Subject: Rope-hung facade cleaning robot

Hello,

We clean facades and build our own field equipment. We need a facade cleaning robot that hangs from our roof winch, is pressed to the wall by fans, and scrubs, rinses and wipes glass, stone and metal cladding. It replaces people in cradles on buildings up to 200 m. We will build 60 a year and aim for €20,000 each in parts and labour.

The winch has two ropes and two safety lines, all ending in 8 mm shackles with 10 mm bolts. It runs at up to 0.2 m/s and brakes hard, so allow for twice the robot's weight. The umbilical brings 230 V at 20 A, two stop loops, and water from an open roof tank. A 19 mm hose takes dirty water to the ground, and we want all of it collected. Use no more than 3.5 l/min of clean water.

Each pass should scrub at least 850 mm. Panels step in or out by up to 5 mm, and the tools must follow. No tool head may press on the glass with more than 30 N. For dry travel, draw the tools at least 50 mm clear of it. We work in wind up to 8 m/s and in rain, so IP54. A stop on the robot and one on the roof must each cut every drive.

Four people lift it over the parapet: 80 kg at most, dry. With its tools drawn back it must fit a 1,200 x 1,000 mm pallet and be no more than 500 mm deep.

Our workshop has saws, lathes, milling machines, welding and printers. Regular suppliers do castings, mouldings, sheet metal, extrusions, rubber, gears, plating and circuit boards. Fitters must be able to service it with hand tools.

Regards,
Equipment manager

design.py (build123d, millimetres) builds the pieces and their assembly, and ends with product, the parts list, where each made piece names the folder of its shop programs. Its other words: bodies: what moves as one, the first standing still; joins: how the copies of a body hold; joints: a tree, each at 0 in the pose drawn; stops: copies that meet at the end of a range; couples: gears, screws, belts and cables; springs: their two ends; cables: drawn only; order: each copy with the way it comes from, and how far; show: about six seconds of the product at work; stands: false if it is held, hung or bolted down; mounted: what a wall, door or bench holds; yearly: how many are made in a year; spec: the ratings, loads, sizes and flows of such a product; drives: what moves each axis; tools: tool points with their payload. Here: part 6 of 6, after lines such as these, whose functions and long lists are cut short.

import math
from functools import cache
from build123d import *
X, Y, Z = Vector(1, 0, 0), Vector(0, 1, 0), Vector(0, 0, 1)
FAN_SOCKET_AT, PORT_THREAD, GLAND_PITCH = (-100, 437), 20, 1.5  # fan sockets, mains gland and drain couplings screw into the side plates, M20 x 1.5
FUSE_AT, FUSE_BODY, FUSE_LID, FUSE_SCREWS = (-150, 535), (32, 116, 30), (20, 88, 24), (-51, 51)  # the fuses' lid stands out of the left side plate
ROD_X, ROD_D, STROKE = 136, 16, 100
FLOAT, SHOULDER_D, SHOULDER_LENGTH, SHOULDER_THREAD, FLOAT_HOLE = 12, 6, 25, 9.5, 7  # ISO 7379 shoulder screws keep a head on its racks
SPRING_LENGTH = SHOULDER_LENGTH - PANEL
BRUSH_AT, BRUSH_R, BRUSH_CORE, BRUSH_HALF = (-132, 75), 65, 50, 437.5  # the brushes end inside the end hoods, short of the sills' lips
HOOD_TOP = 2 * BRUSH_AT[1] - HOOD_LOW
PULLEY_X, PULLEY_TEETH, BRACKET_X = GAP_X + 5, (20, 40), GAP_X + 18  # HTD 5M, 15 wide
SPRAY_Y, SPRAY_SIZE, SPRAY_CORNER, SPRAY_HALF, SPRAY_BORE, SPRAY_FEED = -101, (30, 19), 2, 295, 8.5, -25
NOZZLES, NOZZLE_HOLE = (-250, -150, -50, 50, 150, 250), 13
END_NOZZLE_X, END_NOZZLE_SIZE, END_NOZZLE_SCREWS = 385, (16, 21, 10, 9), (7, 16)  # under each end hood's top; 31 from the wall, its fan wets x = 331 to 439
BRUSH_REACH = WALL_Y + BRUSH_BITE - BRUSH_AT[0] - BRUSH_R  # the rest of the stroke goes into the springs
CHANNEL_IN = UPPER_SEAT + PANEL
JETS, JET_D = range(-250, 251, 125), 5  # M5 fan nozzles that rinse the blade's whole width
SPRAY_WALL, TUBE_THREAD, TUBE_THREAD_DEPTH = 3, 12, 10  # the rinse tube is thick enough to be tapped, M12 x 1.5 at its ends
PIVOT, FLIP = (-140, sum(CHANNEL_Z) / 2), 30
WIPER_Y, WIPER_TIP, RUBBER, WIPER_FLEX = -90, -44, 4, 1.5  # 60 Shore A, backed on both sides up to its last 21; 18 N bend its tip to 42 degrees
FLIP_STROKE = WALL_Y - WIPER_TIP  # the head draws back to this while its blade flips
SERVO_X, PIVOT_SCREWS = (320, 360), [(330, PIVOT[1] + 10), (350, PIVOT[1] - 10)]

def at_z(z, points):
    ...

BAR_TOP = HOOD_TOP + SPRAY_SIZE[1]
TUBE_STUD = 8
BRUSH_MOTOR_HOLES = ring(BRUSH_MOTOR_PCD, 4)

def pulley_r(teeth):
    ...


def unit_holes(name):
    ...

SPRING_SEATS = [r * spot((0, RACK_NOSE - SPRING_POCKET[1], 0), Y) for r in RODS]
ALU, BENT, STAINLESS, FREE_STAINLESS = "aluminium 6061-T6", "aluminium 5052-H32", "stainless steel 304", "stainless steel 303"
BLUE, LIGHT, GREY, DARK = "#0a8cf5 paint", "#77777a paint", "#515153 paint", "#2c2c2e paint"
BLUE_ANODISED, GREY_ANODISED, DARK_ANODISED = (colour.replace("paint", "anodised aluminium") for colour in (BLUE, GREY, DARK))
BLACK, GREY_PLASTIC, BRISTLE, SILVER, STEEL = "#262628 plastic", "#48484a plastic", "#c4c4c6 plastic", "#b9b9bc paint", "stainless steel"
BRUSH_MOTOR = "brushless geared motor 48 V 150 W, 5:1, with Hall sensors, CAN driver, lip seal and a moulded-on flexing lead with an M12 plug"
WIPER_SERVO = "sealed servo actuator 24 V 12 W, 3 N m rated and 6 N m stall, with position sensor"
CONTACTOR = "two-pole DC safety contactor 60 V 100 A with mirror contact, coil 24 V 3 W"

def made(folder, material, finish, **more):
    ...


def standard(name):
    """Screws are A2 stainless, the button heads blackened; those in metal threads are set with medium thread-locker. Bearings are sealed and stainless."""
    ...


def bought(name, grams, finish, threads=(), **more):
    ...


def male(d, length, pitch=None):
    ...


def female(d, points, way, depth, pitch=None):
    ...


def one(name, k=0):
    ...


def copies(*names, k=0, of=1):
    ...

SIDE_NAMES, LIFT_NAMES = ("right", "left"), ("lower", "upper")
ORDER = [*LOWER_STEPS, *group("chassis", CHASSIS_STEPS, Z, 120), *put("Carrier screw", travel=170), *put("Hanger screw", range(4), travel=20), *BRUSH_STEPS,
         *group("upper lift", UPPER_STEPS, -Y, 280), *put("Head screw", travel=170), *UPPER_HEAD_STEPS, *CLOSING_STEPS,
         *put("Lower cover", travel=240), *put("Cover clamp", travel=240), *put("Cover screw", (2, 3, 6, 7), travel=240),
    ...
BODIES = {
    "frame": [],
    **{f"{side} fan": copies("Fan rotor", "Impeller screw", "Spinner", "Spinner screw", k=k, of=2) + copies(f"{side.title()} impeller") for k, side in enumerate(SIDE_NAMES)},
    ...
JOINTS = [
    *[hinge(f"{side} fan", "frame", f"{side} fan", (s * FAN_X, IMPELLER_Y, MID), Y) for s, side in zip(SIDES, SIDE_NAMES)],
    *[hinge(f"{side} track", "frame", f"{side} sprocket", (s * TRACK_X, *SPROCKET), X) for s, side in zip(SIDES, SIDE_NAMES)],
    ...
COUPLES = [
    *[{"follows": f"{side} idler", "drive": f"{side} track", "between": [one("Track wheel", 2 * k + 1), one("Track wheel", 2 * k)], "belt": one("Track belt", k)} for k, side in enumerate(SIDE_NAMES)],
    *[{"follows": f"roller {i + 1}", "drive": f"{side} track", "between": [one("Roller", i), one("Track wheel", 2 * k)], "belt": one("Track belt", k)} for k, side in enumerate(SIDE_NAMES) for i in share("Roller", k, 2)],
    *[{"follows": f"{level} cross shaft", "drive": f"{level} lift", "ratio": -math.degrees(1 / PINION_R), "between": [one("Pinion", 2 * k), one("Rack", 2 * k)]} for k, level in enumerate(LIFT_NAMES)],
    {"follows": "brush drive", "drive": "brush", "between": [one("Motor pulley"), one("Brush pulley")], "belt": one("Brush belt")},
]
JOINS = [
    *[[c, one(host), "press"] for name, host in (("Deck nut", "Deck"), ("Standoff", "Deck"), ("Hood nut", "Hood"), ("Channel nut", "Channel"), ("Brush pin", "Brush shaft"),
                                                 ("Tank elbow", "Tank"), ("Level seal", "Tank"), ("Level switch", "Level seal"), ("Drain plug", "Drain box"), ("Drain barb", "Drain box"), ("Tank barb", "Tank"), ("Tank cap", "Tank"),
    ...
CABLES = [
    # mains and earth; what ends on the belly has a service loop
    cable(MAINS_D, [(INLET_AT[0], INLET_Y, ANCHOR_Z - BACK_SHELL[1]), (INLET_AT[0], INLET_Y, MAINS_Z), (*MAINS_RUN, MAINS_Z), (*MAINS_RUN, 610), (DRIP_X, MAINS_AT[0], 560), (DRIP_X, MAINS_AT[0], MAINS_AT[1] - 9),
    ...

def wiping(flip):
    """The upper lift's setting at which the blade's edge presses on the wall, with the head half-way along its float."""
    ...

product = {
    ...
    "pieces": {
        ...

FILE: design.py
        "Middle brush": bought("nylon roller brush 130 x 304, bore 19.05", 675, BRISTLE, material="PA6"),
        "Short brush": bought("nylon roller brush 130 x 248, bore 19.05", 552, BRISTLE, material="PA6"),
        "End brush": bought("nylon roller brush 130 x 107.5, bore 19.05", 240, BRISTLE, material="PA6"),
        "Brush pin": bought("stainless spring pin ISO 8752 5x50", 5, STEEL),
        "Brush pulley": bought("flangeless pulley HTD 40-5M-15, bore 19.05, cross-drilled 5", 130, "aluminium"),
        "Motor pulley": bought("pulley HTD 20-5M-15, bore 10", 32, "aluminium", female(4, [(pulley_r(PULLEY_TEETH[0]), 0, 0)], -X, 10)),
        "Pulley screw": standard("ISO4026 M4x8"),
        "Brush belt": bought("timing belt HTD 345-5M-15", 20, "black rubber", material="rubber"),
        "Motor bracket": made("motor_bracket", STAINLESS, DARK),
        "Hood nut": standard("CLINCH M4"),
        "Bracket screw": standard("ISO7380 M4x8"),
        "Brush motor": bought(BRUSH_MOTOR, 1000, BLACK, female(4, at_z(0, BRUSH_MOTOR_HOLES), -Z, 9)),
        "Brush motor shaft": bought(BRUSH_MOTOR, 50, STEEL),
        "Brush motor screw": standard("ISO4017 M4x10"),  # a spanner reaches them behind the pulley, to tension the belt
        "Spray bar": made("spray_bar", "aluminium 6063-T6", DARK_ANODISED),
        "Bar screw": standard("ISO7380 M4x25"),
        "Stay screw": standard("ISO7380 M4x8"),
        "Bar fitting": bought("straight push-in fitting M10 for 6 mm tube", 10, STEEL, male(10, 8)),
        "End nozzle": bought("flat-fan nozzle block with a push-in port for 6 mm tube, 120 degrees, 0.2 l/min at 3 bar", 20, STEEL,
                             female(3, [(x, 0, -END_NOZZLE_SIZE[3] / 2) for x in END_NOZZLE_SCREWS], Z, END_NOZZLE_SIZE[3])),
        "End nozzle screw": standard("ISO7380 M3x8"),
        "Belt guard": made("belt_guard", "PA12", BLACK),
        "Belt guard screw": standard("ISO7380 M4x10"),
        "Nozzle": bought("deflector nozzle M6, 140 degrees, 0.2 l/min at 3 bar", 5, STEEL, male(6, 5)),
        "Bar elbow": bought("push-in swivel elbow M6 for 6 mm tube", 8, BLACK, male(6, 5)),
        "Gap brush": bought("nylon lath brush, bristles 48 x 15, with two holes", 8, BRISTLE, material="PA6"),
        "Gap brush screw": standard("ISO7380 M4x10"),
        "Lower blade": made("lower_blade", "rubber EPDM", "black rubber"),
        "Lower strip": made("lower_strip", ALU, DARK_ANODISED),
        "Lower clamp": made("lower_clamp", STAINLESS, STEEL),
        "Lower blade screw": standard("ISO7380 M4x12"),
        "Sill screw": standard("ISO7380 M4x16"),
        "Drain box": made("drain_box", "PA12", GREY_PLASTIC),
        "Drain screw": standard("TAPPING 2.9x9.5"),
        "Drain barb": bought("hose barb with a ribbed press-in stem 8, for 8 mm hose", 5, STEEL, material=STAINLESS),
        "Drain plug": bought("rubber plug 10", 1, "black rubber", material="rubber"),
        "Channel": made("channel", BENT, GREY),
        "Right end cover": made("right_end_cover", "PA12", GREY),
        "Left end cover": made("left_end_cover", "PA12", GREY),
        "Channel nut": standard("CLINCH M4"),
        "Channel grommet": bought("rubber cable bush 20 x 16", 1, "black rubber", material="rubber"),
        "End cover screw": standard("ISO7380 M4x8"),
        "Guard tube": made("guard_tube", STAINLESS, DARK),
        "Spray tube": made("spray_tube", STAINLESS, DARK),
        "Rinse nozzle": bought("flat-fan nozzle M5, 130 degrees, 0.2 l/min at 3 bar", 2, STEEL, male(JET_D, SPRAY_WALL)),
        "Tube block": made("tube_block", ALU, DARK_ANODISED),
        "Tube block screw": standard("ISO7380 M4x10"),
        "Tube screw": standard("ISO4026 M5x10"),
        "Tube elbow": bought("push-in swivel elbow M12 x 1.5 with a face seal, for 6 mm tube, 16 bar", 18, STEEL, male(TUBE_THREAD, TUBE_STUD, GLAND_PITCH)),
        "Tube plug": bought("screw plug DIN 910 M12 x 1.5 with a face seal", 17, STEEL, male(TUBE_THREAD, TUBE_STUD, GLAND_PITCH)),
        "Wiper servo": bought(WIPER_SERVO, 150, BLACK, female(4, [(-x, CHANNEL_IN, z) for x, z in PIVOT_SCREWS], Y, 8)),
        "Servo shaft": bought(WIPER_SERVO, 7, STEEL),
        "Servo screw": standard("ISO7380 M4x10"),
        "Pivot block": made("pivot_block", "PA12", BLACK),
        "Pivot screw": standard("TAPPING 2.9x13"),
        "Pivot pin": standard("ISO2338 8x30"),
        "Wiper arm": made("wiper_arm", ALU, DARK_ANODISED),
        "Arm set screw": standard("ISO4026 M4x6"),
        "Wiper bar": made("wiper_bar", ALU, DARK_ANODISED),
        "Arm screw": standard("ISO7380 M4x16"),
        "Upper blade": made("upper_blade", "rubber EPDM", "black rubber"),
        "Upper strip": made("upper_strip", BENT, DARK),
        "Upper blade screw": standard("ISO7380 M4x12"),
        "Power supply": bought("sealed power supply 230 V to 48 V 4500 W, 95 % efficient, conduction-cooled", 5200, "aluminium", female(4, at_z(0, unit_holes("Power supply")), Z, 8)),
        "Heat sink": made("heat_sink", "aluminium 6063-T6", DARK_ANODISED),
        "Sink screw": standard("ISO4762 M4x16"),
        "Feed pump": bought("diaphragm pump 24 V 40 W, 2.8 l/min, with a bypass at 4 bar", 750, BLACK, female(4, at_z(0, unit_holes("Feed pump")), Z, 8)),
        "Waste pump": bought("diaphragm pump 24 V 30 W, 3 l/min, self-priming", 750, BLACK, female(4, at_z(0, unit_holes("Waste pump")), Z, 8)),
        "Valve block": bought("manifold with two solenoid valves 24 V 5 W", 340, BLACK, female(4, at_z(0, unit_holes("Valve block")), Z, 8)),
        "Strainer": bought("water strainer, 100 mesh, with a pressure reducer from 25 to 1 bar", 190, BLACK, female(4, at_z(0, unit_holes("Strainer")), Z, 8)),
        "Waste filter": bought("suction filter with a 40 mesh basket under a screw cap, for 8 mm hose", 160, BLACK, female(4, at_z(0, unit_holes("Waste filter")), Z, 8)),
        "Camera": bought("sealed camera 5 V 1 W", 70, BLACK, female(4, at_z(0, unit_holes("Camera")), Z, 8)),
        "Breaker": bought("residual-current and overcurrent breaker 230 V 20 A 30 mA", 210, "light grey plastic", female(4, at_z(0, unit_holes("Breaker")), Z, 8)),
        "Contactor": bought(CONTACTOR, 380, "light grey plastic", female(4, at_z(0, unit_holes("Contactor")), Z, 8)),
        "Second contactor": bought(CONTACTOR, 380, "light grey plastic", female(4, at_z(0, unit_holes("Contactor")), Z, 8)),
        "Safety relay": bought("two-channel emergency stop relay 24 V 2 W, with cross-fault detection and feedback loop", 120, "yellow plastic", female(4, at_z(0, unit_holes("Safety relay")), Z, 8)),
        "Converter": bought("DC converter 48 V to 24 V 240 W", 340, "aluminium", female(4, at_z(0, unit_holes("Converter")), Z, 8)),
        "Fuse block": bought("panel fuse block 58 V 100 A, IP67, with a latched lid and CAN junction: 2 x 40 A and 15 A switched, 7.5 A direct", 190, BLACK, female(4, [(0, y, 0) for y in FUSE_SCREWS], -Z, 8)),
        "Fuse block screw": standard("ISO7380 M4x16"),
        "Computer": bought("vision computer with radio and inertial sensor 24 V 10 W", 220, "aluminium", female(4, at_z(0, unit_holes("Computer")), Z, 8)),
        "Unit screw": standard("ISO7380 M4x10"),
        "Ranger": bought("ultrasonic range sensor M18, 24 V 1 W", 45, BLACK, male(18, 45, 1)),
        "Ranger nut": bought("panel nut M18x1", 6, STEEL, female(18, [(0, 0, 0)], Z, 4, 1)),
        "Earth stud": standard("STUD M4x14"),
        "Earth nut": standard("ISO10511 M4"),
        "Standoff": standard("STANDOFF M3x12"),
        "Controller board": made("controller_board", "FR4", "green"),
        "Board screw": standard("ISO7380 M3x8"),
        "Tank": made("tank", "HDPE", "white plastic"),
        "Tank barb": bought("ribbed push-in tank barb 12, for 8 mm hose", 4, BLACK, material="TPE"),
        "Tank elbow": bought("ribbed push-in tank elbow 20, with a socket for an 18 mm stem", 14, BLACK, material="TPE"),
        "Level seal": bought("rubber tank seal for a 23 mm hole and a 16 mm stem", 3, "black rubber", material="rubber EPDM"),
        "Level switch": bought("side-mounted float level switch 5 V 0.1 A, with a 16 mm stem and a plug", 18, BLACK, material="PP"),
        "Tank cap": bought("ribbed rubber bung 50", 14, "black rubber", material="rubber EPDM"),
        "Tank strap": made("tank_strap", BENT, "aluminium"),
        "Strap screw": standard("ISO7380 M4x8"),
    },
    "bodies": BODIES,
    "joins": JOINS,
    "joints": JOINTS,
    "stops": [stop for k, level in enumerate(LIFT_NAMES) for stop in (
        {"joint": f"{level} lift", "at": 0, "between": [one("Buffer", 2 * k), one(f"{level.title()} carrier")]},
        {"joint": f"{level} lift", "at": STROKE, "between": [one("Stop washer", 2 * k), one("Guide block", 2 * k)]},
        {"joint": f"{level} float", "at": 0, "between": [one("Rack screw", 2 * k), one(("Backbone", "Channel")[k])]},
        {"joint": f"{level} float", "at": -FLOAT, "between": [one("Rack", 2 * k), one(("Backbone", "Channel")[k])]})],
    "springs": [{"copy": one("Float spring", i), "from": [f"{LIFT_NAMES[i // 2]} racks", list(seat.position)], "to": [f"{LIFT_NAMES[i // 2]} head", list(seat.position + Y * SPRING_LENGTH)]}
                for i, seat in enumerate(SPRING_SEATS)],
    "couples": COUPLES,
    "drives": [
        # 0.056 N m an ampere. At 7000 rpm an impeller takes 1.6 N m (1170 W, 29 A) and gives 47 N, less what its guards cost
        *[{"joint": f"{side} fan", "by": [one("Fan stator", k), one("Fan rotor", k)], "rated": 1.6, "peak": 2, "speed": 42000} for k, side in enumerate(SIDE_NAMES)],
        *[{"joint": f"{side} track", "by": [one("Track motor", k), one("Track motor shaft", k)], "rated": 8, "peak": 16, "speed": 322} for k, side in enumerate(SIDE_NAMES)],
        # 4 N m behind the worm give 300 N at the racks; a head asks under 5 N for its guides and 26 N at most on the wall. A lift homes on its buffers at the driver's current limit.
        *[{"joint": f"{level} lift", "by": [one("Lift motor", k), one("Lift motor hub", k)], "rated": 300, "peak": 450, "speed": 30, "brake": True} for k, level in enumerate(LIFT_NAMES)],
        {"joint": "brush", "by": [one("Brush motor"), one("Brush motor shaft")], "rated": 3.5, "peak": 7, "speed": 1800},
        {"joint": "wiper flip", "by": [one("Wiper servo"), one("Servo shaft")], "rated": 3, "peak": 6, "speed": 60},
    ],
    "tools": [{"on": one("Middle brush"), "at": [0, BRUSH_AT[0] + BRUSH_R, BRUSH_AT[1]], "payload_kg": 2.5}, {"on": one("Upper blade"), "at": [0, WIPER_TIP, PIVOT[1]], "payload_kg": 2}],
    "cables": CABLES,
    "order": ORDER,
    "show": [
        {"move": {"right fan": 720, "left fan": -720, "lower lift": STROKE, "lower float": BRUSH_REACH - STROKE, **wiping(FLIP), "brush": 180}, "seconds": 1.4},
        {"move": {"right fan": 1800, "left fan": -1800, "right track": 360, "left track": 360, "brush": 1080}, "seconds": 1.4, "steady": True},
        {"move": {"right fan": 2160, "left fan": -2160, "upper lift": FLIP_STROKE, "upper float": 0, "wiper flip": 0, "brush": 1350}, "seconds": 0.5, "steady": True},
        {"move": {"right fan": 2520, "left fan": -2520, **wiping(-FLIP), "brush": 1620}, "seconds": 0.5, "steady": True},
        {"move": {"right fan": 3600, "left fan": -3600, "right track": 0, "left track": 0, "brush": 2520}, "seconds": 1.4, "steady": True},
        {"move": {"right fan": 4320, "left fan": -4320, "lower lift": 0, "lower float": 0, "upper lift": 0, "upper float": 0, "wiper flip": 0, "brush": 2880}, "seconds": 1.3},
    ],
    "stands": False,
    "mounted": copies("Right anchor", "Left anchor"),
    "spec": {"grams": 75000, "volts": 230, "watts": 3300, "ip": 54,
             "loads": [{"on": one(f"{side.title()} side plate"), "newtons": 740, "way": list(-Z)} for side in SIDE_NAMES],  # twice its weight, as when the winch brakes
             "flows": [{"of": "water", "bar": 4, "in": [SPRAY_FEED - 14, SPRAY_Y, BAR_TOP + 9], "out": [NOZZLES[0], SPRAY_Y, HOOD_TOP - 1], "bore": 0.8}]},
}
